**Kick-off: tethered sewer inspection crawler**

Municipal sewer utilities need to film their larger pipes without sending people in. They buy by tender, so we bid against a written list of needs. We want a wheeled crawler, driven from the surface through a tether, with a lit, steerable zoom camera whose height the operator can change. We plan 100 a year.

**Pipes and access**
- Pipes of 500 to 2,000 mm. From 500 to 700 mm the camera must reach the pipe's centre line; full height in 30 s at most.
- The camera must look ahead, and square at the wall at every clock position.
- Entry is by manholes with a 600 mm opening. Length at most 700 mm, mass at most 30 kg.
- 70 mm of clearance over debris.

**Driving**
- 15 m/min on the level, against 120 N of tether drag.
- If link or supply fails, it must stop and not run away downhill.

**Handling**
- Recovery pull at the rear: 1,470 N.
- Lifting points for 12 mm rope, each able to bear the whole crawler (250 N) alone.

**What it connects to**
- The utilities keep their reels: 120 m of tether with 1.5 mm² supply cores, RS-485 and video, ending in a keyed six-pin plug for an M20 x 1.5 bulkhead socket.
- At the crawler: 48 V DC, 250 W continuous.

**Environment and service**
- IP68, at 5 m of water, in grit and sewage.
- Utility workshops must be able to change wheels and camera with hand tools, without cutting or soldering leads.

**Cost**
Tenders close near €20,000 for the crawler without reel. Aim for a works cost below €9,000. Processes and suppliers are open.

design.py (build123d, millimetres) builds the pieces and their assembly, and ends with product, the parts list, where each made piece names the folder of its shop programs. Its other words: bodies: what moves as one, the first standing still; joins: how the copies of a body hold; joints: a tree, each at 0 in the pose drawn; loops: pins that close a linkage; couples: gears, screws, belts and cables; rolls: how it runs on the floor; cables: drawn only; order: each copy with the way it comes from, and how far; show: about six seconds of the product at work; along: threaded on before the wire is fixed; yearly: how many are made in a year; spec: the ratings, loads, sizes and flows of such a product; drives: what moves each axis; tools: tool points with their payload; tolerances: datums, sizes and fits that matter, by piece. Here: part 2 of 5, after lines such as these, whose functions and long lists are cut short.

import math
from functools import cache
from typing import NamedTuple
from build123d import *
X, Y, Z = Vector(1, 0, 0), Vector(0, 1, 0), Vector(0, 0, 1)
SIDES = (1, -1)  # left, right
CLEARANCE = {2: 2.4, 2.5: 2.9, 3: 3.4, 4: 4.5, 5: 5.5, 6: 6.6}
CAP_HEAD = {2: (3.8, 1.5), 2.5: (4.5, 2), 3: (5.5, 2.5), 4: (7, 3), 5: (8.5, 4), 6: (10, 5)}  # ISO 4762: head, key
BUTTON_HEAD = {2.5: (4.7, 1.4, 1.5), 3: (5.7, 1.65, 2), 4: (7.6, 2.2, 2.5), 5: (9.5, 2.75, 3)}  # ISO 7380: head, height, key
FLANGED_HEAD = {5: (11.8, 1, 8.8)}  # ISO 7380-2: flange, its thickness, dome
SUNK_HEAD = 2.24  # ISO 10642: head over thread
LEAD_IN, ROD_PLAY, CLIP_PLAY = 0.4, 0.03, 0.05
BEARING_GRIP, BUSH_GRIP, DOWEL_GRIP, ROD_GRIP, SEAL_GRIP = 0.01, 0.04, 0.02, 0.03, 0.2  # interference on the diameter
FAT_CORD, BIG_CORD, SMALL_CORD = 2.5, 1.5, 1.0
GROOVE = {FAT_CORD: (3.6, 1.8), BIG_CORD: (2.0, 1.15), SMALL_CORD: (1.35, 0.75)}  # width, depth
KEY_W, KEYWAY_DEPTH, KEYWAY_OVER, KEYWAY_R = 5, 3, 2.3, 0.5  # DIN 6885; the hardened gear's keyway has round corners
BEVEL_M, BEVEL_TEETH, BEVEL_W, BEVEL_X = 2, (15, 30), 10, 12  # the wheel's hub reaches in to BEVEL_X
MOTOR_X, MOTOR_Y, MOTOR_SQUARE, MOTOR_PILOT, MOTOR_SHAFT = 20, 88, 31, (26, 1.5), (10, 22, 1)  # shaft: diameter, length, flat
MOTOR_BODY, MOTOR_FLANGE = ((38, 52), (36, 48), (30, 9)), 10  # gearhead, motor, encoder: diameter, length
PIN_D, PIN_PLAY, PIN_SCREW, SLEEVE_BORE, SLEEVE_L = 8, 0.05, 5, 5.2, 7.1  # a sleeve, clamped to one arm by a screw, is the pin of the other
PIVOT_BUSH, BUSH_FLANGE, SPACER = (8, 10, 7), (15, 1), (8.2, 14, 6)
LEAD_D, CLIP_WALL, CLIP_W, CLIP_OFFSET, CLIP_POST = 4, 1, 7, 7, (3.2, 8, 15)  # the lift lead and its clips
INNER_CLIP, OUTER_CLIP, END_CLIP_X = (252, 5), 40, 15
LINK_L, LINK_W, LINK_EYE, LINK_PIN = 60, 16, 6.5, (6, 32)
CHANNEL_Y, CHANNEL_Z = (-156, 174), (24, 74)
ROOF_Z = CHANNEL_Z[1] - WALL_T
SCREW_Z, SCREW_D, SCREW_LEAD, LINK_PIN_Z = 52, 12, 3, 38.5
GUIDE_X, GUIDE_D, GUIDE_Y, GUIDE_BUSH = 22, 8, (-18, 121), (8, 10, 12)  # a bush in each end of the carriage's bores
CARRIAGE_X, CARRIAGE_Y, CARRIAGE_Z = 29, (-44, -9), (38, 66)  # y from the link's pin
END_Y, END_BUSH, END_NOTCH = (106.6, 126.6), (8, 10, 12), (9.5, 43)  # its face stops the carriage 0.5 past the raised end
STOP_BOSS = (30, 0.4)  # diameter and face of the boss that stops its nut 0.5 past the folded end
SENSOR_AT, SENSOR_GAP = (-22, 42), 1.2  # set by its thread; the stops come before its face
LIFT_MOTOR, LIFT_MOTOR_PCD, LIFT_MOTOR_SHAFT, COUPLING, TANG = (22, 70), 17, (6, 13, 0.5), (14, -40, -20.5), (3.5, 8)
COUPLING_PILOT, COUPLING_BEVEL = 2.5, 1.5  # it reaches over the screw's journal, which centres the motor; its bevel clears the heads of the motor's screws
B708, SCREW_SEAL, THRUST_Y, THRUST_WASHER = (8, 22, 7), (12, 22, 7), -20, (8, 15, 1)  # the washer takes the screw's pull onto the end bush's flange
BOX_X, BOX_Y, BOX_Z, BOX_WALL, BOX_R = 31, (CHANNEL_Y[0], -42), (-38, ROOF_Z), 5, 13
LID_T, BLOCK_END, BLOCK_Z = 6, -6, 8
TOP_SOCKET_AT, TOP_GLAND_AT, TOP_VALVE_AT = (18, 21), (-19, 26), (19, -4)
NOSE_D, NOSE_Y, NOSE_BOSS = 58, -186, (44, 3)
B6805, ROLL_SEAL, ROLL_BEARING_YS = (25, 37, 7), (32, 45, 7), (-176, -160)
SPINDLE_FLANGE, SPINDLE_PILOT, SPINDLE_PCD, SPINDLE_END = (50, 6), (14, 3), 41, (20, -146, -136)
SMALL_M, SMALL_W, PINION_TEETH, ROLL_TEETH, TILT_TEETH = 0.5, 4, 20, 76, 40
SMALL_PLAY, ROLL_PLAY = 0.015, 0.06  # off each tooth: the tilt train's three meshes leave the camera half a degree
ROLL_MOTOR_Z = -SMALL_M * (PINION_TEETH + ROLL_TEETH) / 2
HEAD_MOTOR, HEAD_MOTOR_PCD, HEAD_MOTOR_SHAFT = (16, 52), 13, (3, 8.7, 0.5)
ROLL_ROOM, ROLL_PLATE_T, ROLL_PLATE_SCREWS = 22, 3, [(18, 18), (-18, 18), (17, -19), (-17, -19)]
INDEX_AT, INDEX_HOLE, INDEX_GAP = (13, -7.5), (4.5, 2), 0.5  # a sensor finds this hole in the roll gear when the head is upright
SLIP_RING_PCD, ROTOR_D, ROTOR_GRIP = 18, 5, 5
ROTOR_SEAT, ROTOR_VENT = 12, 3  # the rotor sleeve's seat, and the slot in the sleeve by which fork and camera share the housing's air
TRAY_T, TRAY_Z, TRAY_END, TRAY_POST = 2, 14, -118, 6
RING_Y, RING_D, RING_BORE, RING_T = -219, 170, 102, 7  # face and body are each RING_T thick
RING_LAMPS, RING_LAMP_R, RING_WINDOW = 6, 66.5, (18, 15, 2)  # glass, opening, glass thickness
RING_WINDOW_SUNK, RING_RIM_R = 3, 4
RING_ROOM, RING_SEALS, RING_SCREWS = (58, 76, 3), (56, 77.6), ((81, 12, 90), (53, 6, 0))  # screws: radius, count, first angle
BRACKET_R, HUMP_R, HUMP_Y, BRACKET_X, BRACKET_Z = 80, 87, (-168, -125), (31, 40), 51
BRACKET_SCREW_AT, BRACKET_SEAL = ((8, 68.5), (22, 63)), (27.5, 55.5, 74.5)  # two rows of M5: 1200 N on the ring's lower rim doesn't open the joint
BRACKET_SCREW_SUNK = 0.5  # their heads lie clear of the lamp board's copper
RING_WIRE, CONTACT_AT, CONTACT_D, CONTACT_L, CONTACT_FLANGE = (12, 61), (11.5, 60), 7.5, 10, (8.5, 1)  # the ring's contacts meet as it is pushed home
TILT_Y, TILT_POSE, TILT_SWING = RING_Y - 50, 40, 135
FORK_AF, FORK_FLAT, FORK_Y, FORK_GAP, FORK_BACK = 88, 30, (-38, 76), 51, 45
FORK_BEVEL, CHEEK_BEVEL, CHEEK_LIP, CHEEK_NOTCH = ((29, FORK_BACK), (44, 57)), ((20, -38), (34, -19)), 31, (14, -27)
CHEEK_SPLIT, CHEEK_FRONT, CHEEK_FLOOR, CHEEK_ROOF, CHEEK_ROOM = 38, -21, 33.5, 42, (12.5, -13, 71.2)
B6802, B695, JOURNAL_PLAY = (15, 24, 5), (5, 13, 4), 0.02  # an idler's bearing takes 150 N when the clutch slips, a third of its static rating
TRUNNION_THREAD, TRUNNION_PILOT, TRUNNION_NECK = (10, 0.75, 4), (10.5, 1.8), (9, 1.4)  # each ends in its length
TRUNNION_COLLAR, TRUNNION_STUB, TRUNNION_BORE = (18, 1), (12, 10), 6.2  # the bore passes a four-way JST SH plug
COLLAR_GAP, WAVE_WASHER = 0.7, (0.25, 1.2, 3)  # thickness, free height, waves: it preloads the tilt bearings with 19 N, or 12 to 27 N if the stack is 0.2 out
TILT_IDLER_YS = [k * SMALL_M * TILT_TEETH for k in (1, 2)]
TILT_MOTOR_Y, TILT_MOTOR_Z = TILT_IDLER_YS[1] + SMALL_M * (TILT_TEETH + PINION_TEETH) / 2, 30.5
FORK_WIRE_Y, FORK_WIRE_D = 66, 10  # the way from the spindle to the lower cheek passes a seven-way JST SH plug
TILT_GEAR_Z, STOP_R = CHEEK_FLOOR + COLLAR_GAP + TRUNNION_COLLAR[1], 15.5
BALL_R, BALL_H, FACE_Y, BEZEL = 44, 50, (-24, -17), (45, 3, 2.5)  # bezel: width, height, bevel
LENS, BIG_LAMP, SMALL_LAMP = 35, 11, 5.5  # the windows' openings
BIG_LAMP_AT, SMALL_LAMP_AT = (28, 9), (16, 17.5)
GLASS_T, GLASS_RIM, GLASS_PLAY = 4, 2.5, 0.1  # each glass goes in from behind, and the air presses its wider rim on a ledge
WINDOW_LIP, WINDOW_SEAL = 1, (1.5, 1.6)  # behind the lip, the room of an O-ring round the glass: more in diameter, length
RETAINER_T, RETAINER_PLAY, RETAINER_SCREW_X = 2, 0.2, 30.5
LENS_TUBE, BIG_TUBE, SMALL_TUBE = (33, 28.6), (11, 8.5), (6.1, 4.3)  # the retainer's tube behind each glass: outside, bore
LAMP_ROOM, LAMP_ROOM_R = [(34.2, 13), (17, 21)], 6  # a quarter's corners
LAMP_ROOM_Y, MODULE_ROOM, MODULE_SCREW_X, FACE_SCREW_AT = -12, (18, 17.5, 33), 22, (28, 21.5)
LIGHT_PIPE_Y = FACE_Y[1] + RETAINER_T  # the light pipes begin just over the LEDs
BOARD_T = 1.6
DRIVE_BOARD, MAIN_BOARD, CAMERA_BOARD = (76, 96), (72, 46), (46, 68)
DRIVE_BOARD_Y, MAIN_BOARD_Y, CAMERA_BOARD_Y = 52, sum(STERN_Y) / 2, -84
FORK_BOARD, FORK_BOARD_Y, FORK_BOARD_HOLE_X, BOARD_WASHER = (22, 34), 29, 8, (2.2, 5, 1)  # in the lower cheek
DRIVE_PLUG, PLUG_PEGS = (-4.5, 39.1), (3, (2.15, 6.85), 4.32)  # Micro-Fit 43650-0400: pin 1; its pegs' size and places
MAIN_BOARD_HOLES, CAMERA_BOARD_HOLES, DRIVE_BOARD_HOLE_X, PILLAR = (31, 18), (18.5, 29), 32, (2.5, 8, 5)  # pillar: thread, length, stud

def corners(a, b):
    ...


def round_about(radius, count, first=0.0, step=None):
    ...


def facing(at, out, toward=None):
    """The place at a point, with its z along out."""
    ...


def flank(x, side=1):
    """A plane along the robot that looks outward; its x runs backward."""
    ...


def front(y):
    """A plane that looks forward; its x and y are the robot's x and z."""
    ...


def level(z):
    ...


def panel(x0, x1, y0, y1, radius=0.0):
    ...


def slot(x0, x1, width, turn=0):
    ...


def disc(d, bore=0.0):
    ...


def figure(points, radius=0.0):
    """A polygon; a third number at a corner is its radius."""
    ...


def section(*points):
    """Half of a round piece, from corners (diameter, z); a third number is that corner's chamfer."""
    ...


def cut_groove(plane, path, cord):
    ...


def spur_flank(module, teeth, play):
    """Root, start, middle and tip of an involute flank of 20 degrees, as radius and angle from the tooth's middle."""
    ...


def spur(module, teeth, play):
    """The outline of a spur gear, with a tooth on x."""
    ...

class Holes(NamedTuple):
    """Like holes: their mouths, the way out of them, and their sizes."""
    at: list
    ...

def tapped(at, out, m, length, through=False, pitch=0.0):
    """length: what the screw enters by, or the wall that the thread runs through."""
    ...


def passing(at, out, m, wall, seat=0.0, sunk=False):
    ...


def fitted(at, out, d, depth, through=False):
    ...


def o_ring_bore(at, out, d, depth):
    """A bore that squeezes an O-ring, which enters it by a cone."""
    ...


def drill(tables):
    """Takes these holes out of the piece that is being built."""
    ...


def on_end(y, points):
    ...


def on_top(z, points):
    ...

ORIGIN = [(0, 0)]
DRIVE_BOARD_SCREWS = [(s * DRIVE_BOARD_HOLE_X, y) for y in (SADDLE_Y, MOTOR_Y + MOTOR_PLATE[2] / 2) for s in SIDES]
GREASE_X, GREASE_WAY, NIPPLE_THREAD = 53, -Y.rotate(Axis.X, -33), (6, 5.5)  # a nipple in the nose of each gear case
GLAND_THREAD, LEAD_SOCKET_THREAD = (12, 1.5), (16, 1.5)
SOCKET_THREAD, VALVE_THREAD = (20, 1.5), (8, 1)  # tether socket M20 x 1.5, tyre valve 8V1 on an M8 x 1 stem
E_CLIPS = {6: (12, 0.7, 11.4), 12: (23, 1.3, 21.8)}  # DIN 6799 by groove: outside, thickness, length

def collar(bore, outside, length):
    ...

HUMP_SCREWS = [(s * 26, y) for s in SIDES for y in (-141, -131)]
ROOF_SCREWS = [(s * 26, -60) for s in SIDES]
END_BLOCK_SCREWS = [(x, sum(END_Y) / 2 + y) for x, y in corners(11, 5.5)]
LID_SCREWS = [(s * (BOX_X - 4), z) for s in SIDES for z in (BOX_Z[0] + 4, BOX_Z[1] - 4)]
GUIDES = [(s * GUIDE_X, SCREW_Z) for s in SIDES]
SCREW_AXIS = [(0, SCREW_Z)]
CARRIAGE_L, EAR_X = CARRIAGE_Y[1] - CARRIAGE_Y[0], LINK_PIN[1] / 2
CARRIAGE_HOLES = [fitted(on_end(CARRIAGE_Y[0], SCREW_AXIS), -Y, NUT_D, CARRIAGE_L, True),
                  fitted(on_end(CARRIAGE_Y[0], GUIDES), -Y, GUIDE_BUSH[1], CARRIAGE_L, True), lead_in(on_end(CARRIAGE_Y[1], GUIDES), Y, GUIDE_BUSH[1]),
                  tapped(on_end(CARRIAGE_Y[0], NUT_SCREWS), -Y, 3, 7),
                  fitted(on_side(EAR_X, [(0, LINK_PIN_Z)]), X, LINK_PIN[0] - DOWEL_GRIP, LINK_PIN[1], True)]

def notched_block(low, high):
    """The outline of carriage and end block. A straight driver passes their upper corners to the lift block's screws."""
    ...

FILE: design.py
@cache
def make_carriage():
    low, high = LINK_PIN_Z - 7, LINK_PIN_Z + 7
    with BuildPart() as carriage:
        extrude(front(CARRIAGE_Y[1]) * notched_block(*CARRIAGE_Z), amount=CARRIAGE_L)
        extrude(flank(0) * figure([(-17, low, 0), (7, low, 6.5), (7, high, 6.5), (-17, high, 0)]), amount=EAR_X, both=True)
        extrude(level(low) * panel(-LINK_W / 2 - 0.25, LINK_W / 2 + 0.25, CARRIAGE_Y[1], 8), amount=high - low, mode=Mode.SUBTRACT)
        drill(CARRIAGE_HOLES)
    return carriage.part


SENSOR_THREAD, SENSOR_L, SENSOR_DEPTH = (5, 0.5), 32, 24
END_T, END_CLIP = END_Y[1] - END_Y[0], (END_CLIP_X, sum(END_Y) / 2, CARRIAGE_Z[0] - 2)
END_BLOCK_HOLES = [fitted(on_end(END_Y[0], SCREW_AXIS), -Y, END_BUSH[1], END_T, True),
                   fitted(on_end(END_Y[0], GUIDES), -Y, GUIDE_D, GUIDE_Y[1] - END_Y[0] + 0.1),
                   tapped(on_end(END_Y[0], [SENSOR_AT]), -Y, SENSOR_THREAD[0], END_T, True, SENSOR_THREAD[1]),
                   tapped(on_top(ROOF_Z, END_BLOCK_SCREWS), Z, 4, 7), tapped([END_CLIP], -Z, 3, 4)]


@cache
def make_end_block():
    with BuildPart() as block:
        extrude(front(END_Y[1]) * notched_block(END_CLIP[2], ROOF_Z), amount=END_T)
        extrude(front(END_Y[1]) * panel(-END_NOTCH[0], END_NOTCH[0], 0, END_NOTCH[1], 3.2), amount=END_T, mode=Mode.SUBTRACT)  # room for the push link
        drill(END_BLOCK_HOLES)
    return block.part


@cache
def make_guide_rod():
    """Hardened to 48 HRC: the stalled lift bends it with 430 MPa, a third of its proof stress."""
    d, length = GUIDE_D - ROD_PLAY, GUIDE_Y[1] - GUIDE_Y[0]
    with BuildPart() as rod:
        revolve(section((0, 0), (d, 0, 0.6), (d, length, 0.6), (0, length)), Axis.Z)
    return rod.part


COUPLING_L, COUPLING_BORE, COUPLING_SCREW = COUPLING[2] - COUPLING[1], LIFT_MOTOR_SHAFT[0] + 0.02, 4.5
COUPLING_FLOOR, COUPLING_MOUTH = COUPLING_L - COUPLING_PILOT - TANG[1], B708[0] + PIN_PLAY
COUPLING_HOLES = [tapped([(COUPLING[0] / 2, 0, COUPLING_SCREW)], X, 4, (COUPLING[0] - COUPLING_BORE) / 2 + 1, True)]


@cache
def make_coupling():
    with BuildPart() as coupling:
        bore, pilot = COUPLING_FLOOR, COUPLING_L - COUPLING_PILOT
        revolve(section((COUPLING_BORE, 0, 0.3), (COUPLING[0], 0, COUPLING_BEVEL), (COUPLING[0], COUPLING_L, 0.5), (COUPLING_MOUTH, COUPLING_L, 0.3), (COUPLING_MOUTH, pilot),
                        (0, pilot), (0, bore + 0.6), (COUPLING_BORE - 0.2, bore + 0.6), (COUPLING_BORE - 0.2, bore), (COUPLING_BORE, bore)), Axis.Z)
        with Locations((0, 0, COUPLING_L)):
            Box(COUPLING[0] + 1, TANG[0] + 0.02, 2 * (COUPLING_L - bore), mode=Mode.SUBTRACT)
        drill(COUPLING_HOLES)
    return coupling.part


# ================================================================ Camera housing and roll axis

TRAY_SCREWS = [(s * 14, 38) for s in SIDES]
HOUSING_HOLES = [tapped(on_end(BOX_Y[0], LID_SCREWS), -Y, 3, 6), tapped(on_end(BOX_Y[1], LID_SCREWS), Y, 3, 6),
                 tapped(on_top(ROOF_Z, HUMP_SCREWS + ROOF_SCREWS), Z, 4, 7)]


def box_outline(wall=0.0):
    x, z0, z1 = BOX_X - wall, BOX_Z[0] + wall, BOX_Z[1] - wall
    return panel(-x, x, z0, z1, BOX_R + BOX_WALL - wall if wall else 4)


@cache
def make_camera_housing():
    with BuildPart() as housing:
        with BuildSketch(front(BOX_Y[1])):
            add(box_outline())
            add(box_outline(BOX_WALL), mode=Mode.SUBTRACT)
        extrude(amount=BOX_Y[1] - BOX_Y[0])
        cut_groove(front(BOX_Y[0]), box_outline(BOX_WALL / 2), BIG_CORD)
        cut_groove(Plane((0, BOX_Y[1], 0), -X, Y), box_outline(BOX_WALL / 2), BIG_CORD)
        drill(HOUSING_HOLES)
    return housing.part


BLOCK_L, TOP_VALVES = BLOCK_END - BOX_Y[1], [(s * TOP_VALVE_AT[0], TOP_VALVE_AT[1]) for s in SIDES]
LIFT_BLOCK_HOLES = [passing(on_end(BOX_Y[1] + LID_T, LID_SCREWS[0::2]), Y, 3, LID_T, sunk=True),
                    passing(on_end(BOX_Y[1], LID_SCREWS[1::2]), -Y, 3, LID_T),
                    Holes(on_end(BLOCK_END, LID_SCREWS[1::2]), Y, "flat", 6, BLOCK_L - LID_T),
                    fitted(on_end(STOP_BOSS[1], SCREW_AXIS), Y, B708[1], STOP_BOSS[1] - THRUST_Y),
                    Holes(on_end(THRUST_Y, SCREW_AXIS), Y, "flat", 17, 4, True),
                    Holes(on_end(BOX_Y[1], SCREW_AXIS), -Y, "flat", 22, THRUST_Y - 3 - BOX_Y[1]),
                    fitted(on_end(BLOCK_END, GUIDES), Y, GUIDE_D, BLOCK_END - GUIDE_Y[0]),
                    *[h for at, (m, pitch), way in ((TOP_SOCKET_AT, LEAD_SOCKET_THREAD, 12), (TOP_GLAND_AT, GLAND_THREAD, 8)) for h in (
                        tapped(on_end(BLOCK_END, [at]), Y, m, 8, pitch=pitch), Holes(on_end(BOX_Y[1], [at]), -Y, "drilled", way, BLOCK_L - 10, True))],
                    tapped(on_end(BOX_Y[1], TOP_VALVES), -Y, VALVE_THREAD[0], LID_T, True, VALVE_THREAD[1]),
                    tapped(on_end(BLOCK_END, [SENSOR_AT]), Y, SENSOR_THREAD[0], SENSOR_DEPTH, pitch=SENSOR_THREAD[1]),
                    Holes(on_end(BOX_Y[1], [SENSOR_AT]), -Y, "drilled", 3.5, BLOCK_L - SENSOR_DEPTH, True),
                    tapped(on_end(BOX_Y[1], TRAY_SCREWS), -Y, 3, 6)]


@cache
def make_lift_block():
    with BuildPart() as block:
        extrude(front(BOX_Y[1]) * box_outline(), amount=-LID_T)
        extrude(front(BOX_Y[1]) * panel(-BOX_X, BOX_X, BLOCK_Z, BOX_Z[1], 4), amount=-BLOCK_L)
        with BuildSketch(front(STOP_BOSS[1])), Locations(SCREW_AXIS):
            Circle(STOP_BOSS[0] / 2)
        extrude(amount=STOP_BOSS[1] - BLOCK_END)
        drill(LIFT_BLOCK_HOLES)
    return block.part


NOSE_PLATE_Y, ROLL_SEAT_Y, NOSE_CHAMFER = BOX_Y[0] - LID_T, BOX_Y[0] + NOSE_BOSS[1], 2
NOSE_HOLES = [passing(on_end(NOSE_PLATE_Y, LID_SCREWS), -Y, 3, LID_T, sunk=True),
              fitted(on_end(NOSE_Y, ORIGIN), -Y, ROLL_SEAL[1], ROLL_SEAL[2]),
              fitted(on_end(NOSE_Y + ROLL_SEAL[2], ORIGIN), -Y, B6805[1], ROLL_BEARING_YS[0] + B6805[2] - NOSE_Y - ROLL_SEAL[2]),
              Holes(on_end(ROLL_BEARING_YS[0] + B6805[2], ORIGIN), -Y, "flat", 33, ROLL_BEARING_YS[1] - ROLL_BEARING_YS[0] - B6805[2], True),
              fitted(on_end(ROLL_SEAT_Y, ORIGIN), Y, B6805[1], B6805[2]),
              tapped(on_end(BOX_Y[0], ROLL_PLATE_SCREWS), Y, 3, 5),
              Holes(on_end(NOSE_PLATE_Y, [CONTACT_AT]), -Y, "drilled", CONTACT_D, LID_T, True, seat=CONTACT_FLANGE)]


@cache
def make_nose():
    with BuildPart() as nose:
        extrude(front(BOX_Y[0]) * box_outline(), amount=LID_T)
        extrude(front(NOSE_PLATE_Y) * disc(NOSE_D), amount=NOSE_PLATE_Y - NOSE_Y)
        chamfer(nose.edges().group_by(Axis.Y)[0], NOSE_CHAMFER)
        extrude(front(BOX_Y[0]) * disc(NOSE_BOSS[0] - ROD_PLAY), amount=-NOSE_BOSS[1])  # the roll plate's pilot
        drill(NOSE_HOLES)
    return nose.part


SPINDLE_Y = TILT_Y + FORK_Y[1]
SPINDLE_SCREWS = round_about(SPINDLE_PCD / 2, 4, 45)
SPINDLE_THREAD, SPINDLE_FLAT, ROLL_HUB = (25, 1.5), 0.6, 28
SPINDLE_RELIEF, SPINDLE_BORE, SPINDLE_SHOULDER = (ROLL_SEAT_Y - 0.3, ROLL_SEAT_Y + 2.1), 10, 28.5
ROLL_TRACK_END = NOSE_Y + ROLL_SEAL[2]  # behind it a cone of 30 degrees leads the seal on (DIN 3760)
SPINDLE_HOLES = [passing(on_top(SPINDLE_Y + SPINDLE_FLANGE[1], SPINDLE_SCREWS), Z, 3, SPINDLE_FLANGE[1], sunk=True)]


@cache
def make_spindle():
    """Its z is the robot's y."""
    (flange, thick), (pilot, long), (end, step, tail), d = SPINDLE_FLANGE, SPINDLE_PILOT, SPINDLE_END, B6805[0]
    y, (relief, threaded) = SPINDLE_Y, SPINDLE_RELIEF
    with BuildPart() as spindle:
        revolve(section((SPINDLE_BORE, y - long), (pilot - 0.04, y - long, LEAD_IN), (pilot - 0.04, y), (flange, y, 0.3), (flange, y + thick, 0.6), (ROLL_SEAL[0], y + thick),
                        (ROLL_SEAL[0], ROLL_TRACK_END), (SPINDLE_SHOULDER, ROLL_BEARING_YS[0]), (d, ROLL_BEARING_YS[0]), (d, relief), (d - 2.2, relief), (d - 2.2, threaded), (d, threaded),
                        (d, step, 1), (end - 0.03, step), (end - 0.03, tail, LEAD_IN),
                        (ROTOR_SEAT, tail, LEAD_IN), (ROTOR_SEAT, tail - ROTOR_GRIP), (SPINDLE_BORE, tail - ROTOR_GRIP)), Axis.Z)
        extrude(level(step + 1) * panel(end / 2 - SPINDLE_FLAT, end, -end, end), amount=tail - step, mode=Mode.SUBTRACT)
        drill(SPINDLE_HOLES)
    return spindle.part


BEARING_SPACER = (B6805[0] + 0.05, SPINDLE_SHOULDER, ROLL_BEARING_YS[1] - ROLL_BEARING_YS[0] - B6805[2])


@cache
def make_bearing_spacer():
    """Between the inner rings, so that the lock nut doesn't load the balls."""
    return collar(*BEARING_SPACER)


ROLL_HUB_L = SPINDLE_END[2] - SPINDLE_END[1] - SMALL_W
ROLL_GEAR_HOLES = [tapped([(ROLL_HUB / 2, 0, ROLL_HUB_L / 2)], X, 3, (ROLL_HUB - SPINDLE_END[0]) / 2 + 0.5, True),
                   Holes([(INDEX_AT[0], -INDEX_AT[1], ROLL_HUB_L + SMALL_W)], Z, "drilled", *INDEX_HOLE)]


@cache
def make_roll_gear():
    with BuildPart() as gear:
        extrude(disc(ROLL_HUB), amount=ROLL_HUB_L)
        extrude(level(ROLL_HUB_L) * spur(SMALL_M, ROLL_TEETH, ROLL_PLAY), amount=SMALL_W)
        drill([fitted(on_top(0, ORIGIN), -Z, SPINDLE_END[0], ROLL_HUB_L + SMALL_W, True), *ROLL_GEAR_HOLES])
    return gear.part


TILT_SQUARE = TRUNNION_STUB[1] + 0.05


PINION_BORE, PINION_FLAT = HEAD_MOTOR_SHAFT[0] + 0.04, HEAD_MOTOR_SHAFT[0] / 2 - HEAD_MOTOR_SHAFT[2] + 0.02


@cache
def make_pinion():
    with BuildPart() as gear:
        extrude(spur(SMALL_M, PINION_TEETH, SMALL_PLAY), amount=SMALL_W)
        extrude(disc(PINION_BORE) & panel(-PINION_BORE, PINION_FLAT, -PINION_BORE, PINION_BORE), amount=SMALL_W, mode=Mode.SUBTRACT)
    return gear.part


@cache
def make_tilt_idler():
    with BuildPart() as gear:
        extrude(spur(SMALL_M, TILT_TEETH, SMALL_PLAY), amount=SMALL_W)
        drill([fitted(on_top(SMALL_W, ORIGIN), Z, B695[1] - BEARING_GRIP, SMALL_W, True)])
    return gear.part


@cache
def make_tilt_gear():
    with BuildPart() as gear:
        extrude(spur(SMALL_M, TILT_TEETH, SMALL_PLAY), amount=SMALL_W)
        with BuildSketch():
            Rectangle(TILT_SQUARE, TILT_SQUARE)
        extrude(amount=SMALL_W, mode=Mode.SUBTRACT)
    return gear.part


ROLL_MOTOR_SCREWS = [(s * HEAD_MOTOR_PCD / 2, ROLL_MOTOR_Z) for s in SIDES]
SLIP_RING_SCREWS = [(s * SLIP_RING_PCD / 2, 0) for s in SIDES]
ROLL_PLATE_HOLES = [passing(on_top(ROLL_PLATE_T, ROLL_MOTOR_SCREWS), Z, 2, ROLL_PLATE_T, sunk=True),
                    Holes(on_top(ROLL_PLATE_T, [(0, ROLL_MOTOR_Z)]), Z, "fitted", 6, ROLL_PLATE_T, True),
                    fitted(on_top(ROLL_PLATE_T + ROLL_ROOM, ORIGIN), Z, NOSE_BOSS[0], ROLL_ROOM),
                    Holes(on_top(0, ORIGIN), -Z, "drilled", SPINDLE_BORE + 1, ROLL_PLATE_T, True),
                    passing(on_top(0, ROLL_PLATE_SCREWS), -Z, 3, ROLL_PLATE_T + ROLL_ROOM),
                    tapped(on_top(0, SLIP_RING_SCREWS), -Z, 2, ROLL_PLATE_T, True),
                    tapped(on_top(0, [INDEX_AT]), -Z, SENSOR_THREAD[0], ROLL_PLATE_T, True, SENSOR_THREAD[1])]


@cache
def make_roll_plate():
    """A cup over the roll gears. Its bore sits on the nose's boss, which sets their centre distance."""
    with BuildPart() as plate:
        extrude(figure([(24, 24, 5), (-24, 24, 5), (-24, -31.5, 13), (24, -31.5, 13)]), amount=ROLL_PLATE_T + ROLL_ROOM)
        extrude(level(ROLL_PLATE_T) * slot(2 * ROLL_MOTOR_Z, 0, 20, 90), amount=ROLL_ROOM, mode=Mode.SUBTRACT)  # room for the pinion
        drill(ROLL_PLATE_HOLES)
    return plate.part


LIFT_MOTOR_SCREWS = [(u, SCREW_Z + v) for u, v in round_about(LIFT_MOTOR_PCD / 2, 3, -90)]
CAMERA_BOARD_SCREWS = [(x, CAMERA_BOARD_Y + y) for x, y in corners(*CAMERA_BOARD_HOLES)]
TRAY_NECK, TRAY_TOP, POST_D = 12, 62, 4.2
TRAY_BEND_Y, TRAY_BEND_Z = BOX_Y[1] - 2 * TRAY_T, TRAY_Z + 2 * TRAY_T

def tray_floor():
    with BuildSketch() as floor:
        add(figure([(TRAY_NECK, TRAY_BEND_Y, 0), (TRAY_NECK, TRAY_BEND_Y - 3, 0), (24, TRAY_BEND_Y - 3, 3), (24, TRAY_END, 3),
                    (-24, TRAY_END, 3), (-24, TRAY_BEND_Y - 3, 3), (-TRAY_NECK, TRAY_BEND_Y - 3, 0), (-TRAY_NECK, TRAY_BEND_Y, 0)]))
        with Locations(CAMERA_BOARD_SCREWS):
            Circle(POST_D / 2, mode=Mode.SUBTRACT)
    return floor.sketch


def tray_wall():
    with BuildSketch() as wall:
        add(figure([(TRAY_NECK, TRAY_BEND_Z, 0), (TRAY_NECK, 32, 1), (19, 32, 2), (19, TRAY_TOP, 9), (-19, TRAY_TOP, 9), (-19, 32, 2), (-TRAY_NECK, 32, 1), (-TRAY_NECK, TRAY_BEND_Z, 0)]))
        for points, d in ((SCREW_AXIS, 10.1), (LIFT_MOTOR_SCREWS, CLEARANCE[2]), (TRAY_SCREWS, CLEARANCE[3])):
            with Locations(points):
                Circle(d / 2, mode=Mode.SUBTRACT)
    return wall.sketch


@cache
def make_motor_tray():
    with BuildPart() as tray:
        extrude(level(TRAY_Z) * tray_floor(), amount=TRAY_T)
        extrude(front(BOX_Y[1]) * tray_wall(), amount=TRAY_T)
        with BuildSketch(Plane.YZ), Locations((TRAY_BEND_Y, TRAY_BEND_Z)):
            add(disc(4 * TRAY_T, 2 * TRAY_T))
            Rectangle(2 * TRAY_T, 2 * TRAY_T, align=(Align.MIN, Align.MAX), mode=Mode.INTERSECT)
        extrude(amount=TRAY_NECK, both=True)
    return tray.part


# ================================================================ Lamp ring (its z looks forward from the parting)

RING_BACK_Y, BRACKET_SCREWS, HUMP_SEAT = RING_Y + 2 * RING_T, [(s * x, z) for x, z in BRACKET_SCREW_AT for s in SIDES], 78
RING_WINDOWS = round_about(RING_LAMP_R, RING_LAMPS, 90)
OUTER_RING_SCREWS, INNER_RING_SCREWS = [round_about(*s) for s in RING_SCREWS]
RING_FLOOR = RING_T - RING_ROOM[2]
RING_FACE_HOLES = [Holes(on_top(RING_T, RING_WINDOWS), Z, "drilled", RING_WINDOW[1], RING_T, True, seat=(RING_WINDOW[0], RING_WINDOW[2] + RING_WINDOW_SUNK)),
                   passing(on_top(RING_T, OUTER_RING_SCREWS), Z, 2.5, RING_T, seat=2.5),
                   Holes(on_top(RING_T, INNER_RING_SCREWS), Z, "drilled", CLEARANCE[2], RING_T, True, seat=(4.6, 2))]
RING_BODY_HOLES = [tapped(on_top(0, OUTER_RING_SCREWS), Z, 2.5, RING_T, True), tapped(on_top(0, INNER_RING_SCREWS), Z, 2, RING_T, True),
                   Holes(on_top(-RING_ROOM[2], BRACKET_SCREWS), Z, "drilled", CLEARANCE[5], RING_FLOOR, True, SUNK_HEAD * 5 + 2 * BRACKET_SCREW_SUNK),
                   Holes(on_top(-RING_ROOM[2], [RING_WIRE]), Z, "drilled", 4, RING_FLOOR, True)]


@cache
def make_ring_face():
    with BuildPart() as face:
        revolve(section((RING_BORE, 0, 0.3), (RING_D, 0, 0.4), (RING_D, RING_T), (RING_BORE, RING_T, 0.5)), Axis.Z)
        fillet(face.edges().filter_by(GeomType.CIRCLE).group_by(Axis.Z)[-1].sort_by(SortBy.RADIUS)[-1], RING_RIM_R)
        drill(RING_FACE_HOLES)
    return face.part


@cache
def make_ring_body():
    with BuildPart() as body:
        revolve(section((RING_BORE, -RING_T, 0.5), (RING_D, -RING_T, 1.5), (RING_D, 0, 0.4), (RING_BORE, 0, 0.3)), Axis.Z)
        extrude(disc(2 * RING_ROOM[1], 2 * RING_ROOM[0]), amount=-RING_ROOM[2], mode=Mode.SUBTRACT)
        for r in RING_SEALS:
            cut_groove(Plane.XY, disc(2 * r), SMALL_CORD)
        drill(RING_BODY_HOLES)
    return body.part


WIRE_SEAL = (14.2, GROOVE[FAT_CORD][1])  # a thick cord: the bracket may stand 0.3 off the nose in its screw holes
RING_BRACKET_HOLES = [tapped(on_end(RING_BACK_Y, BRACKET_SCREWS), -Y, 5, 8 + BRACKET_SCREW_SUNK),
                      Holes(on_end(RING_BACK_Y, [RING_WIRE]), -Y, "drilled", 4, NOSE_PLATE_Y - RING_BACK_Y - CONTACT_L, True),
                      Holes(on_end(NOSE_PLATE_Y, [CONTACT_AT]), Y, "flat", CONTACT_D, CONTACT_L + 0.5, seat=WIRE_SEAL),
                      passing(on_top(HUMP_R, HUMP_SCREWS), Z, 4, HUMP_R - CHANNEL_Z[1], seat=HUMP_R - HUMP_SEAT)]


def bracket_seal_path():
    """Round the wire and the screws."""
    x, z0, z1 = BRACKET_SEAL
    return panel(-x, x, z0, z1, 8)


@cache
def make_ring_bracket():
    near, far = BRACKET_X
    with BuildPart() as bracket:
        for radius, low, y0, y1 in ((BRACKET_R, BRACKET_Z, RING_BACK_Y, NOSE_PLATE_Y), (HUMP_R, CHANNEL_Z[1], *HUMP_Y), (HUMP_R, BRACKET_Z, HUMP_Y[0], NOSE_PLATE_Y)):
            with BuildSketch(front(y1)):
                Circle(radius)
                add(panel(-far, far, low, radius + 1), mode=Mode.INTERSECT)
            extrude(amount=y1 - y0)
        extrude(figure([(near, RING_BACK_Y), (far, HUMP_Y[0]), (far, HUMP_Y[1]), (-far, HUMP_Y[1]), (-far, HUMP_Y[0]), (-near, RING_BACK_Y)]), amount=HUMP_R + 1, mode=Mode.INTERSECT)
        cut_groove(front(RING_BACK_Y), bracket_seal_path(), BIG_CORD)
        drill(RING_BRACKET_HOLES)
    return bracket.part


# ================================================================ Fork and camera

FORK_R, CHEEK_Z = FORK_AF / 2, FORK_GAP / 2
CHEEK_SCREWS = [(s * 17, y) for s in SIDES for y in (-8, 65)]
TILT_MOTOR_SCREWS = [(s * HEAD_MOTOR_PCD / 2, TILT_MOTOR_Y) for s in SIDES]
FORK_BOARD_SCREWS = [(s * FORK_BOARD_HOLE_X, FORK_BOARD_Y) for s in SIDES]
TILT_BEARING_Z, TILT_SEAL = CHEEK_FLOOR - B6802[2], (17.5, 1.9)
FORK_SEAL_D, TILT_PIN, TILT_PIN_SEAT, STOP_PIN = 21, (5, 12), 5, (3, 10)
FORK_HOLES = [
    *[h for s in SIDES for h in (
        Holes(on_top(s * CHEEK_FLOOR, ORIGIN), s * Z, "fitted", *B6802[1:], mouth=B6802[1] + LEAD_IN),
        Holes(on_top(s * TILT_BEARING_Z, ORIGIN), s * Z, "flat", 21, 0.3),
        Holes(on_top(s * (TILT_BEARING_Z - 0.3), ORIGIN), s * Z, "fitted", *TILT_SEAL),
        Holes(on_top(s * TILT_BEARING_Z, ORIGIN), s * Z, "flat", B6802[0] + 0.3, TILT_BEARING_Z - CHEEK_Z, True),
        tapped(on_top(s * CHEEK_SPLIT, CHEEK_SCREWS), s * Z, 2.5, 6))],
    fitted(on_top(CHEEK_FLOOR, [(0, y) for y in TILT_IDLER_YS]), Z, TILT_PIN[0] - DOWEL_GRIP, TILT_PIN_SEAT),
    Holes(on_top(-CHEEK_FLOOR, [(0, STOP_R)]), -Z, "fitted", STOP_PIN[0] + 0.03, CHEEK_FLOOR - CHEEK_Z, True, 3.6),
    Holes(on_top(-CHEEK_FLOOR, [(0, TILT_MOTOR_Y)]), -Z, "flat", HEAD_MOTOR[0] + 0.4, CHEEK_FLOOR + TILT_MOTOR_Z),
    Holes(on_top(CHEEK_FLOOR, [(0, TILT_MOTOR_Y)]), Z, "fitted", 6, CHEEK_FLOOR - TILT_MOTOR_Z, True),
    passing(on_top(CHEEK_FLOOR, TILT_MOTOR_SCREWS), Z, 2, CHEEK_FLOOR - TILT_MOTOR_Z, sunk=True),
    tapped(on_top(-CHEEK_FLOOR, FORK_BOARD_SCREWS), -Z, 2, 3.4),
    Holes(on_top(-CHEEK_FLOOR, [(0, FORK_WIRE_Y)]), -Z, "flat", FORK_WIRE_D, CHEEK_FLOOR + FORK_WIRE_D / 2),
    fitted(on_end(FORK_Y[1], ORIGIN), Y, SPINDLE_PILOT[0], SPINDLE_PILOT[1] + 0.5),
    Holes(on_end(FORK_Y[1] - SPINDLE_PILOT[1] - 0.5, ORIGIN), Y, "flat", FORK_WIRE_D + 1, FORK_Y[1] - SPINDLE_PILOT[1] - 0.5 - FORK_WIRE_Y),
    tapped(on_end(FORK_Y[1], SPINDLE_SCREWS), Y, 3, 6)]


def octagon():
    half = FORK_FLAT / 2
    return figure([(FORK_R, half), (half, FORK_R), (-half, FORK_R), (-FORK_R, half), (-FORK_R, -half), (-half, -FORK_R), (half, -FORK_R), (FORK_R, -half)])


def cheek_room(grow=0.0):
    half, y0, y1 = CHEEK_ROOM
    return slot(y0 - grow, y1 + grow, 2 * (half + grow), 90)


@cache
def make_fork():
    tip, rear = FORK_Y
    with BuildPart() as fork:
        extrude(front(rear) * octagon(), amount=rear - tip)
        (x0, y0), (x1, y1) = FORK_BEVEL  # the gap's back is flat between its bevels
        extrude(figure([(x1, tip), (x1, y1), (x0, y0), (-x0, y0), (-x1, y1), (-x1, tip)]), amount=CHEEK_Z, both=True, mode=Mode.SUBTRACT)
        (x0, y0), (x1, y1) = CHEEK_BEVEL
        for s in SIDES:
            extrude(figure([(s * x0, y0), (s * x1, y1), (s * x1, y0)]), amount=FORK_R, both=True, mode=Mode.SUBTRACT)
            extrude(flank(0) * figure([(tip, s * CHEEK_LIP), (tip + FORK_R - CHEEK_LIP, s * FORK_R), (tip, s * FORK_R)]), amount=FORK_R, both=True, mode=Mode.SUBTRACT)
            for z, outline in ((CHEEK_LIP, panel(-CHEEK_NOTCH[0], CHEEK_NOTCH[0], tip - 5, CHEEK_NOTCH[1], 3.2)),
                               (CHEEK_SPLIT, panel(-FORK_R, FORK_R, CHEEK_FRONT, rear)), (CHEEK_FLOOR, cheek_room())):
                extrude(level(s * z) * outline, amount=s * FORK_R, mode=Mode.SUBTRACT)
            cut_groove(Plane((0, 0, s * CHEEK_SPLIT), s * X, s * Z), cheek_room(2), SMALL_CORD)
        cut_groove(Plane((0, rear, 0), X, Y), disc(FORK_SEAL_D), SMALL_CORD)
        drill(FORK_HOLES)
    return fork.part


CHEEK_SEAT = CHEEK_SPLIT + 2
CHEEK_COVER_HOLES = [passing(on_top(FORK_R, CHEEK_SCREWS), Z, 2.5, FORK_R - CHEEK_SPLIT, seat=FORK_R - CHEEK_SEAT)]


@cache
def make_cheek_cover():
    with BuildPart() as cover:
        with BuildSketch(front(FORK_Y[1])):
            add(octagon())
            add(panel(-FORK_R, FORK_R, CHEEK_SPLIT, FORK_AF), mode=Mode.INTERSECT)
        extrude(amount=FORK_Y[1] - CHEEK_FRONT - 0.1)
        extrude(level(CHEEK_SPLIT) * cheek_room(-1), amount=CHEEK_ROOF - CHEEK_SPLIT, mode=Mode.SUBTRACT)  # room for the gears, or for the plugs and leads
        drill(CHEEK_COVER_HOLES)
    return cover.part


TRUNNION_END, TRUNNION_COLLAR_Z = TILT_GEAR_Z + SMALL_W, CHEEK_FLOOR + COLLAR_GAP
PILOT_Z = BALL_H / 2 - TRUNNION_PILOT[1]
PORT_Z = PILOT_Z - TRUNNION_NECK[1]
TRUNNION_TIP = PORT_Z - TRUNNION_THREAD[2]


@cache
def make_trunnion():
    """Its pilot sets its axis in the shell, and its shoulder its depth: tightened to 6 N m, it bears 50 MPa there."""
    m, pilot, neck, band = TRUNNION_THREAD[0], TRUNNION_PILOT[0] - JOURNAL_PLAY, TRUNNION_NECK[0], TRUNNION_COLLAR[0]
    (stub, flats), d, shell = TRUNNION_STUB, B6802[0] - JOURNAL_PLAY, BALL_H / 2
    with BuildPart() as trunnion:
        revolve(section((TRUNNION_BORE, TRUNNION_TIP, 0.3), (m, TRUNNION_TIP, 0.5), (m, PORT_Z), (neck, PORT_Z), (neck, PILOT_Z), (pilot, PILOT_Z), (pilot, shell),
                        (d, shell, 0.3), (d, TRUNNION_COLLAR_Z), (band, TRUNNION_COLLAR_Z), (band, TILT_GEAR_Z), (stub, TILT_GEAR_Z),
                        (stub, TRUNNION_END, 0.3), (TRUNNION_BORE, TRUNNION_END, 0.3)), Axis.Z)
        with BuildSketch(level(TILT_GEAR_Z)):  # a square for the spanner and the gear
            Circle(stub)
            Rectangle(flats, flats, mode=Mode.SUBTRACT)
        extrude(amount=SMALL_W + 1, mode=Mode.SUBTRACT)
    return trunnion.part


FACE_SCREWS, FACE_SCREW_SEAT, EAR_T = corners(*FACE_SCREW_AT), 9, 1.5
MODULE_SCREWS = [(s * MODULE_SCREW_X, 0) for s in SIDES]
SHELL_HOLES = [*[h for s in SIDES for h in (
                   fitted(on_top(s * BALL_H / 2, ORIGIN), s * Z, TRUNNION_PILOT[0], BALL_H / 2 - PORT_Z),
                   tapped(on_top(s * PORT_Z, ORIGIN), s * Z, TRUNNION_THREAD[0], PORT_Z - MODULE_ROOM[1], True, TRUNNION_THREAD[1]))],
               passing(on_end(FACE_Y[1], FACE_SCREWS), -Y, 2.5, FACE_SCREW_SEAT - FACE_Y[1]), Holes(on_end(32, FACE_SCREWS), Y, "flat", 5, 32 - FACE_SCREW_SEAT),
               tapped(on_end(LAMP_ROOM_Y + EAR_T, MODULE_SCREWS), -Y, 2, 5)]


def lamp_room(grow=0.0):
    """Convex all round, so that the face's O-ring hugs the inner wall of its groove."""
    half = LAMP_ROOM + [(-x, z) for x, z in LAMP_ROOM[::-1]]
    with BuildSketch() as room:
        add(figure(half + [(-x, -z) for x, z in half], LAMP_ROOM_R))
        if grow:
            offset(amount=grow)
    return room.sketch


@cache
def make_camera_shell():
    wide, high, back = MODULE_ROOM
    with BuildPart() as shell:
        with BuildSketch(Plane.XZ):
            Circle(BALL_R)
            add(panel(0, BALL_R + 1, -BALL_H / 2, BALL_H / 2), mode=Mode.INTERSECT)
        revolve(axis=Axis.Z, revolution_arc=360)
        split(bisect_by=front(FACE_Y[1]), keep=Keep.BOTTOM)
        extrude(front(LAMP_ROOM_Y) * lamp_room(), amount=BALL_R, mode=Mode.SUBTRACT)
        extrude(front(back) * panel(-wide, wide, -high, high, 5.2), amount=back - FACE_Y[1], mode=Mode.SUBTRACT)
        extrude(front(LAMP_ROOM_Y + EAR_T) * slot(-27, 27, 9), amount=EAR_T, mode=Mode.SUBTRACT)
        cut_groove(front(FACE_Y[1]), lamp_room(2), SMALL_CORD)
        with BuildSketch(level(-BALL_H / 2)):  # the tilt stop's groove
            SlotArc(Edge.make_circle(STOP_R, start_angle=90 - TILT_SWING - 0.5, end_angle=90 + TILT_SWING + 0.5), STOP_PIN[0] + 0.4)
        extrude(amount=2.2, mode=Mode.SUBTRACT)
        drill(SHELL_HOLES)
    return shell.part


BEZEL_Y, FACE_R, FACE_CONE = FACE_Y[0] - BEZEL[1], 40.5, (6.5, 30)
RETAINER_SCREWS, GLASS_STEP = [(s * RETAINER_SCREW_X, 0) for s in SIDES], WINDOW_LIP + WINDOW_SEAL[1]


class Windows(NamedTuple):
    """Like windows in the camera's face."""
    at: list
    y: float  # of their fronts
    d: float
    tube: tuple


LENS_WINDOW = Windows(ORIGIN, BEZEL_Y, LENS, LENS_TUBE)
SMALL_WINDOWS = Windows(corners(*SMALL_LAMP_AT), BEZEL_Y, SMALL_LAMP, SMALL_TUBE)
BIG_WINDOWS = Windows(corners(*BIG_LAMP_AT), FACE_Y[0], BIG_LAMP, BIG_TUBE)
WINDOWS = LENS_WINDOW, SMALL_WINDOWS, BIG_WINDOWS
CAMERA_FACE_HOLES = [*[h for w in WINDOWS for h in (
                         Holes(on_end(FACE_Y[1], w.at), Y, "flat", w.d + GLASS_RIM, FACE_Y[1] - w.y - GLASS_STEP),
                         o_ring_bore(on_end(w.y + GLASS_STEP, w.at), Y, w.d + WINDOW_SEAL[0], WINDOW_SEAL[1]),
                         Holes(on_end(w.y + WINDOW_LIP, w.at), Y, "flat", w.d, WINDOW_LIP, True))],
                     tapped(on_end(FACE_Y[1], FACE_SCREWS), Y, 2.5, 4), tapped(on_end(FACE_Y[1], RETAINER_SCREWS), Y, 2, 4)]


@cache
def make_camera_face():
    small = FACE_R - FACE_CONE[0] * math.tan(math.radians(FACE_CONE[1]))
    with BuildPart() as face:
        revolve(figure([(0, FACE_Y[0]), (small, FACE_Y[0]), (FACE_R, FACE_Y[0] + FACE_CONE[0]), (FACE_R, FACE_Y[1]), (0, FACE_Y[1])]), Axis.Y)
        Box(2 * BALL_R, 2 * BALL_R, BALL_H, mode=Mode.INTERSECT)
        extrude(front(FACE_Y[0]) * panel(-BEZEL[0] / 2, BEZEL[0] / 2, -BALL_H / 2, BALL_H / 2), amount=BEZEL[1])
        chamfer(face.edges().filter_by(Axis.Z).group_by(Axis.Y)[0], BEZEL[2])
        drill(CAMERA_FACE_HOLES)
    return face.part


def tube_length(w):
    return LIGHT_PIPE_Y - w.y - GLASS_T - RETAINER_PLAY


RETAINER_HOLES = [passing(on_end(LIGHT_PIPE_Y, RETAINER_SCREWS), Y, 2, RETAINER_T, sunk=True),
                  Holes(on_end(LIGHT_PIPE_Y, MODULE_SCREWS), Y, "drilled", 4.5, RETAINER_T, True),  # room for those screws' heads
                  *[Holes(on_end(LIGHT_PIPE_Y - tube_length(w), w.at), -Y, "flat", w.tube[1], tube_length(w), True) for w in WINDOWS]]


@cache
def make_window_retainer():
    """Its tubes back the glasses against the water, and keep the lamps' light off the lens."""
    with BuildPart() as retainer:
        extrude(front(LIGHT_PIPE_Y) * lamp_room(-0.3), amount=RETAINER_T)
        for w in WINDOWS:
            with BuildSketch(front(LIGHT_PIPE_Y)), Locations(w.at):
                Circle(w.tube[0] / 2)
            extrude(amount=tube_length(w))
        drill(RETAINER_HOLES)
    return retainer.part


# ================================================================ Circuit boards

def board(outline, holes=(), d=0.0):
    with BuildPart() as bare:
        with BuildSketch():
            add(outline)
            if holes:
                with Locations(holes):
                    Circle(d / 2, mode=Mode.SUBTRACT)
        extrude(amount=BOARD_T)
    return bare.part


def card(size, corner=3):
    return panel(-size[0] / 2, size[0] / 2, -size[1] / 2, size[1] / 2, corner)


@cache
def make_main_board():
    return board(card(MAIN_BOARD), corners(*MAIN_BOARD_HOLES), 2.7)


@cache
def make_drive_board():
    (x, y), (d, across, ahead) = DRIVE_PLUG, PLUG_PEGS
    return board(card(DRIVE_BOARD) - [Pos(x + u, y + ahead) * disc(d) for u in across], [(u, v - DRIVE_BOARD_Y) for u, v in DRIVE_BOARD_SCREWS], 2.7)


@cache
def make_camera_board():
    return board(card(CAMERA_BOARD), corners(*CAMERA_BOARD_HOLES), 3.2)


@cache
def make_fork_board():
    return board(card(FORK_BOARD, 1), [(x, 0) for x, _ in FORK_BOARD_SCREWS], 2.2)


@cache
def make_ring_lamp_board():
    return board(disc(2 * RING_ROOM[1] - 1, 2 * RING_ROOM[0] + 1), [RING_WIRE], 4)


@cache
def make_head_lamp_board():
    return board(lamp_room(-0.3) - disc(29), MODULE_SCREWS, 2.2)


# ================================================================ Standard and bought parts

def socket_for(key, top, depth):
    with BuildSketch(level(top)) as socket:
        RegularPolygon(key / 2, 6, major_radius=False)
    extrude(socket.sketch, amount=-depth, mode=Mode.SUBTRACT)


@cache
def make_cap_screw(m, length):
    head, key = CAP_HEAD[m]
    with BuildPart() as screw:
        revolve(section((0, -length), (m, -length, 0.12 * m), (m, 0), (head, 0), (head, m, 0.08 * m), (0, m)), Axis.Z)
        socket_for(key, m, 0.55 * m)
    return screw.part


@cache
def make_sunk_screw(m, length):
    with BuildPart() as screw:
        revolve(section((0, -length), (m, -length, 0.1 * m), (m, (1 - SUNK_HEAD) * m / 2), (SUNK_HEAD * m, 0), (0, 0)), Axis.Z)
        socket_for(0.63 * m, 0, 0.44 * m)
    return screw.part


@cache
def make_button_screw(m, length):
    head, high, key = BUTTON_HEAD[m]
    with BuildPart() as screw:
        revolve(section((0, -length), (m, -length, 0.12 * m), (m, 0), (head, 0), (head, 0.15 * high), (0.9 * head, 0.45 * high), (0.7 * head, 0.8 * high), (0.45 * head, high), (0, high)), Axis.Z)
        socket_for(key, high, 0.65 * high)
    return screw.part


@cache
def make_flanged_screw(m, length):
    (flange, thick, dome), (_, high, key) = FLANGED_HEAD[m], BUTTON_HEAD[m]
    with BuildPart() as screw:
        revolve(section((0, -length), (m, -length, 0.12 * m), (m, 0), (flange, 0), (flange, thick, 0.3), (dome, thick), (0.75 * dome, 0.8 * high), (0.5 * dome, high), (0, high)), Axis.Z)
        socket_for(key, high, 0.65 * high)
    return screw.part


@cache
def make_set_screw(m, length):
    with BuildPart() as screw:
        revolve(section((0, -length), (m, -length, 0.12 * m), (m, 0), (0, 0)), Axis.Z)
        socket_for(m / 2, 0, 0.39 * length)
    return screw.part


@cache
def make_turned(*steps, bore=0.0, start=0.0):
    """A plain round part from steps (diameter, length) up z."""
    outline, z = [], start
    for d, length in steps:
        outline += [(d, z), (d, z + length)]
        z += length
    with BuildPart() as part:
        revolve(section((bore, start), *outline, (bore, z)), Axis.Z)
    return part.part


def make_sleeve(bore, outside, length, play=0.0):
    return make_turned((outside, length), bore=bore + play)


@cache
def make_slit_sleeve(bore, outside, length, slit):
    with BuildPart() as sleeve:
        extrude(disc(outside, bore) - panel(0, outside, -slit / 2, slit / 2), amount=length)
    return sleeve.part


@cache
def make_wave_washer(bore, outside):
    """At its free height, about z = 0."""
    thick, high, waves = WAVE_WASHER
    lifts = [(high - thick) / 2 * math.cos(k * math.tau / 8) - thick / 2 for k in range(8 * waves)]
    edges = [Edge.make_spline([(*p, z) for p, z in zip(round_about(d / 2, len(lifts)), lifts)], periodic=True) for d in (bore + 0.2, outside)]
    with BuildPart() as washer:
        add(Solid.extrude(Face.make_surface_from_curves(*edges), Z * thick))
    return washer.part


def make_bush(bore, outside, length, play=0.04):
    """Its bore is drawn as it is once pressed in."""
    return make_sleeve(bore, outside + BUSH_GRIP, length, play)


def make_flanged_bush(bore, outside, length):
    return make_turned(BUSH_FLANGE, (outside + BUSH_GRIP, length - BUSH_FLANGE[1]), bore=bore + 0.03)


@cache
def make_dowel(d, length):
    with BuildPart() as pin:
        revolve(section((0, 0), (d, 0, d / 10), (d, length, d / 10), (0, length)), Axis.Z)
    return pin.part


def make_inner_ring(bore, outside, width):
    return make_sleeve(bore, bore + 0.32 * (outside - bore), width)


def make_outer_ring(bore, outside, width):
    return make_sleeve(bore + 0.32 * (outside - bore), outside, width, 0.2)


@cache
def make_lip_seal(bore, outside, width):
    wall = (outside - bore) / 2
    with BuildPart() as seal:
        revolve(section((outside + SEAL_GRIP, 0), (outside + SEAL_GRIP, width), (outside - 0.5 * wall, width), (outside - 0.5 * wall, 1.5), (bore + 0.7 * wall, 1.5), (bore + 0.7 * wall, width - 0.5),
                        (bore + 0.6, width - 0.5), (bore - 0.3, width - 2), (bore + 0.8, width - 3.5), (bore + 0.8, 0)), Axis.Z)
    return seal.part


@cache
def make_twin_seal(bore, outside, width):
    """A lip to each side: one keeps the air in, the other the water out."""
    wall, middle = (outside - bore) / 2, width / 2
    half = [(outside + SEAL_GRIP, width), (outside - 0.5 * wall, width), (outside - 0.5 * wall, middle + 0.7), (bore + 0.7 * wall, middle + 0.7),
            (bore + 0.7 * wall, width - 0.5), (bore + 0.6, width - 0.5), (bore - 0.3, width - 1.7)]
    with BuildPart() as seal:
        revolve(section(*half, (bore + 0.8, middle), *[(d, width - z) for d, z in half[::-1]]), Axis.Z)
    return seal.part


@cache
def make_o_ring(bore, cord):
    with BuildPart() as ring:
        Torus((bore + cord) / 2, cord / 2)
    return ring.part


def make_cord(path, cord):
    """An O-ring laid along the edge of path."""
    edge = path.face().outer_wire()
    with BuildPart() as ring:
        with BuildSketch(Plane(edge @ 0, z_dir=edge % 0)):
            Circle(cord / 2)
        sweep(path=edge)
    return ring.part


@cache
def make_e_clip(groove):
    outside, thick, length = E_CLIPS[groove]
    with BuildPart() as clip:
        with BuildSketch():
            add(disc(outside, groove))
            add(figure([(0, 0.44 * groove), (0, -0.44 * groove), (0.3 * groove, -0.44 * groove), (outside / 2, -0.5 * groove), (outside / 2, 0.5 * groove), (0.3 * groove, 0.44 * groove)]), mode=Mode.SUBTRACT)
            add(panel(-outside, length - outside / 2, -outside, outside), mode=Mode.INTERSECT)
        extrude(amount=thick)
    return clip.part


@cache
def make_key(length):
    with BuildPart() as key:
        extrude(slot(-length / 2, length / 2, KEY_W), amount=KEY_W)
        chamfer(key.edges().group_by(Axis.Z)[-1], 0.25)
    return key.part


def hexagon(flats, z0, z1):
    with BuildSketch(level(z0)) as nut:
        RegularPolygon(flats / 2, 6, major_radius=False)
    extrude(nut.sketch, amount=z1 - z0)


@cache
def make_sensor_nut():
    with BuildPart() as nut:
        hexagon(8, 0, 2.5)
        extrude(disc(SENSOR_THREAD[0]), amount=2.5, mode=Mode.SUBTRACT)
    return nut.part


@cache
def make_cable_clip():
    """The lead runs along x, beside the screw."""
    loop = Pos(-CLIP_OFFSET, LEAD_D / 2 + CLIP_WALL)
    with BuildPart() as clip:
        with BuildSketch(Plane.YZ):
            add([loop * disc(LEAD_D + 2 * CLIP_WALL), panel(-CLIP_OFFSET, CLIP_W / 2, 0, 2 * CLIP_WALL)])
            add(loop * disc(LEAD_D), mode=Mode.SUBTRACT)
        extrude(amount=CLIP_W / 2, both=True)
        drill([passing(on_top(2 * CLIP_WALL, ORIGIN), Z, 3, 2 * CLIP_WALL)])
    return clip.part


@cache
def make_gland():
    with BuildPart() as gland:
        revolve(section((0, -8), (12, -8), (12, 5.5), (16.7, 5.5), (16.7, 16), (15.9, 17.1), (12, 22), (0, 22)), Axis.Z)
        hexagon(15, 0, 3.5)
        Cylinder(2.75, 50, mode=Mode.SUBTRACT)
    return gland.part


@cache
def make_tether_socket():
    with BuildPart() as socket:
        add(make_turned((16, 6), (SOCKET_THREAD[0], 10), (26, 22), start=-16))
        hexagon(27, 0, 5)
        extrude(level(22) * (disc(20) - panel(8, 11, -1.5, 1.5)), amount=-12, mode=Mode.SUBTRACT)  # keyed mouth
        with Locations(on_top(14, ORIGIN + round_about(5.5, 5, 36))):
            Cylinder(0.8, 8)
    return socket.part


@cache
def make_fill_valve():
    with BuildPart() as valve:
        add(make_turned((VALVE_THREAD[0], 8), (7.7, 10), (10, 11), start=-8))
        hexagon(12, 0, 4)
    return valve.part


@cache
def make_relief_valve():
    with BuildPart() as valve:
        add(make_turned((VALVE_THREAD[0], 8), (11, 13), start=-8))
        hexagon(12, 0, 4)
        with Locations(Pos(0, 0, 9) * Rot(90, 0, 0)):
            Cylinder(1, 12, mode=Mode.SUBTRACT)  # vent
    return valve.part


@cache
def make_grease_nipple():
    d, length = NIPPLE_THREAD
    with BuildPart() as nipple:
        revolve(section((0, -length), (d, -length, 0.6), (d, 3), (4.5, 4.5), (6.5, 6.3), (6.5, 7), (4.5, 9), (0, 9)), Axis.Z)
        hexagon(7, 0, 3)
    return nipple.part


PLUG_THREAD, SOCKET_H, PLUG_L, PLUG_ARM = (12, 1, 7), 12, 34, (16, 28)  # IEC 61076-2-101; the angled plug's arm: height, length


@cache
def make_lead_socket():
    with BuildPart() as socket:
        add(make_turned((LEAD_SOCKET_THREAD[0], 8), (14.5, SOCKET_H), start=-8))
        hexagon(18, 0, 3)
        extrude(level(SOCKET_H) * disc(PLUG_THREAD[0]), amount=-PLUG_THREAD[2] - 1, mode=Mode.SUBTRACT)
    return socket.part


def make_straight_plug():
    return make_turned((PLUG_THREAD[0], PLUG_THREAD[2]), (14.5, 10), (13, 14), (8, PLUG_L - 24), start=-PLUG_THREAD[2])


@cache
def make_angled_plug():
    high, long = PLUG_ARM
    with BuildPart() as plug:
        add(make_turned((PLUG_THREAD[0], PLUG_THREAD[2]), (14.5, 10), (13, high - 4), start=-PLUG_THREAD[2]))
        with Locations(facing((0, 0, high), -Y)):
            add(make_turned((10.5, long - 10), (8, 10)))
    return plug.part


def make_ring_contact():
    return make_turned((CONTACT_D - 0.1, CONTACT_L), (3, 0.5), start=-CONTACT_L - 0.5)

def make_nose_contact():
    return make_turned((CONTACT_FLANGE[0] - 0.1, CONTACT_FLANGE[1]), (CONTACT_D - 0.1, LID_T - CONTACT_FLANGE[1]))


RESISTOR = (10.4, 16, 3.2)  # TO-220


@cache
def make_brake_resistor():
    wide, long, thick = RESISTOR
    with BuildPart() as resistor:
        extrude(panel(-wide / 2, wide / 2, -3.2, long - 3.2), amount=thick)
        drill([Holes(on_top(thick, ORIGIN), Z, "drilled", 3.2, thick, True)])
    return resistor.part


@cache
def make_eye_bolt():
    with BuildPart() as eye:
        add(make_turned((10, 17), (25, 8), start=-17))
        with Locations(Pos(0, 0, 22.5) * Rot(90, 0, 0)):
            Torus(17.5, 4.9)
    return eye.part


@cache
def make_desiccant(long, wide, thick):
    with BuildPart() as pack:
        extrude(card((long, wide)), amount=thick)
    return pack.part


def gearmotor(steps, pilot, shaft, screws, m, depth, flange=0.0):
    """The case of a gearmotor, behind z = 0; flange is the length of its square front."""
    with BuildPart() as case:
        add(make_turned(*steps[::-1], pilot, start=-sum(length for _, length in steps)))
        if flange:
            half = steps[0][0] / 2 + 0.1
            extrude(panel(-half, half, -half, half, 2), amount=-flange)
        drill([Holes(on_top(pilot[1], ORIGIN), Z, "flat", shaft + 0.1, pilot[1] + 6), Holes(on_top(0, screws), Z, "flat", m, depth)])
    return case.part


WHEEL_MOTOR_THREADS = corners(MOTOR_SQUARE / 2, MOTOR_SQUARE / 2), 3, 9
LIFT_MOTOR_THREADS = round_about(LIFT_MOTOR_PCD / 2, 3), 2, 5
HEAD_MOTOR_THREADS = round_about(HEAD_MOTOR_PCD / 2, 2, 90), 2, 4.5


@cache
def make_wheel_motor():
    return gearmotor(MOTOR_BODY, (MOTOR_PILOT[0] - 0.04, MOTOR_PILOT[1]), MOTOR_SHAFT[0], *WHEEL_MOTOR_THREADS, MOTOR_FLANGE)


@cache
def make_lift_motor():
    return gearmotor(((LIFT_MOTOR[0], 36), (LIFT_MOTOR[0] - 0.4, LIFT_MOTOR[1] - 36)), (10, 2), LIFT_MOTOR_SHAFT[0], *LIFT_MOTOR_THREADS)


@cache
def make_head_motor():
    return gearmotor(((HEAD_MOTOR[0], 22), (HEAD_MOTOR[0] - 0.4, HEAD_MOTOR[1] - 22)), (5.96, 1), HEAD_MOTOR_SHAFT[0], *HEAD_MOTOR_THREADS)


@cache
def make_motor_shaft(d, length, flat=0.0):
    with BuildPart() as shaft:
        add(make_turned((d, length + 5.9), start=-5.9))
        if flat:
            extrude(level(2) * panel(d / 2 - flat, d, -d, d), amount=length, mode=Mode.SUBTRACT)
    return shaft.part


def bevel_teeth(teeth, mate):
    """Straight bevel teeth and their root cone; the apex is at the origin and the gear lies below it, with a tooth on x."""
    cone = math.atan2(teeth, mate)
    reach = BEVEL_M * math.hypot(teeth, mate) / 2
    back, toe = reach * math.tan(cone), 1 - BEVEL_W / reach
    along, up = Vector(math.sin(cone), 0, -math.cos(cone)), Vector(math.cos(cone), 0, math.sin(cone))
    side = [(r * math.cos(a) - back, r * math.sin(a)) for r, a in spur_flank(BEVEL_M, teeth / math.cos(cone), 0.3)]
    side = [(side[0][0] - 0.6, side[0][1]), *side[1 + (side[1] == side[0]):-1], (side[-1][0] - 0.2, side[-1][1] + 0.08)]
    heel = [along * reach + up * u + Y * v for u, v in side + [(u, -v) for u, v in side[::-1]]]
    tooth = Solid.make_loft([Wire.make_polygon([p * k for p in heel]) for k in (1, toe)], ruled=True)
    root, under = [along * reach - up * depth for depth in (1.25 * BEVEL_M, 2.2 * BEVEL_M)]
    return [tooth.rotate(Axis.Z, 360 * k / teeth) for k in range(teeth)], [(2 * p.X, p.Z) for p in (under * toe, root * toe, root, under)]
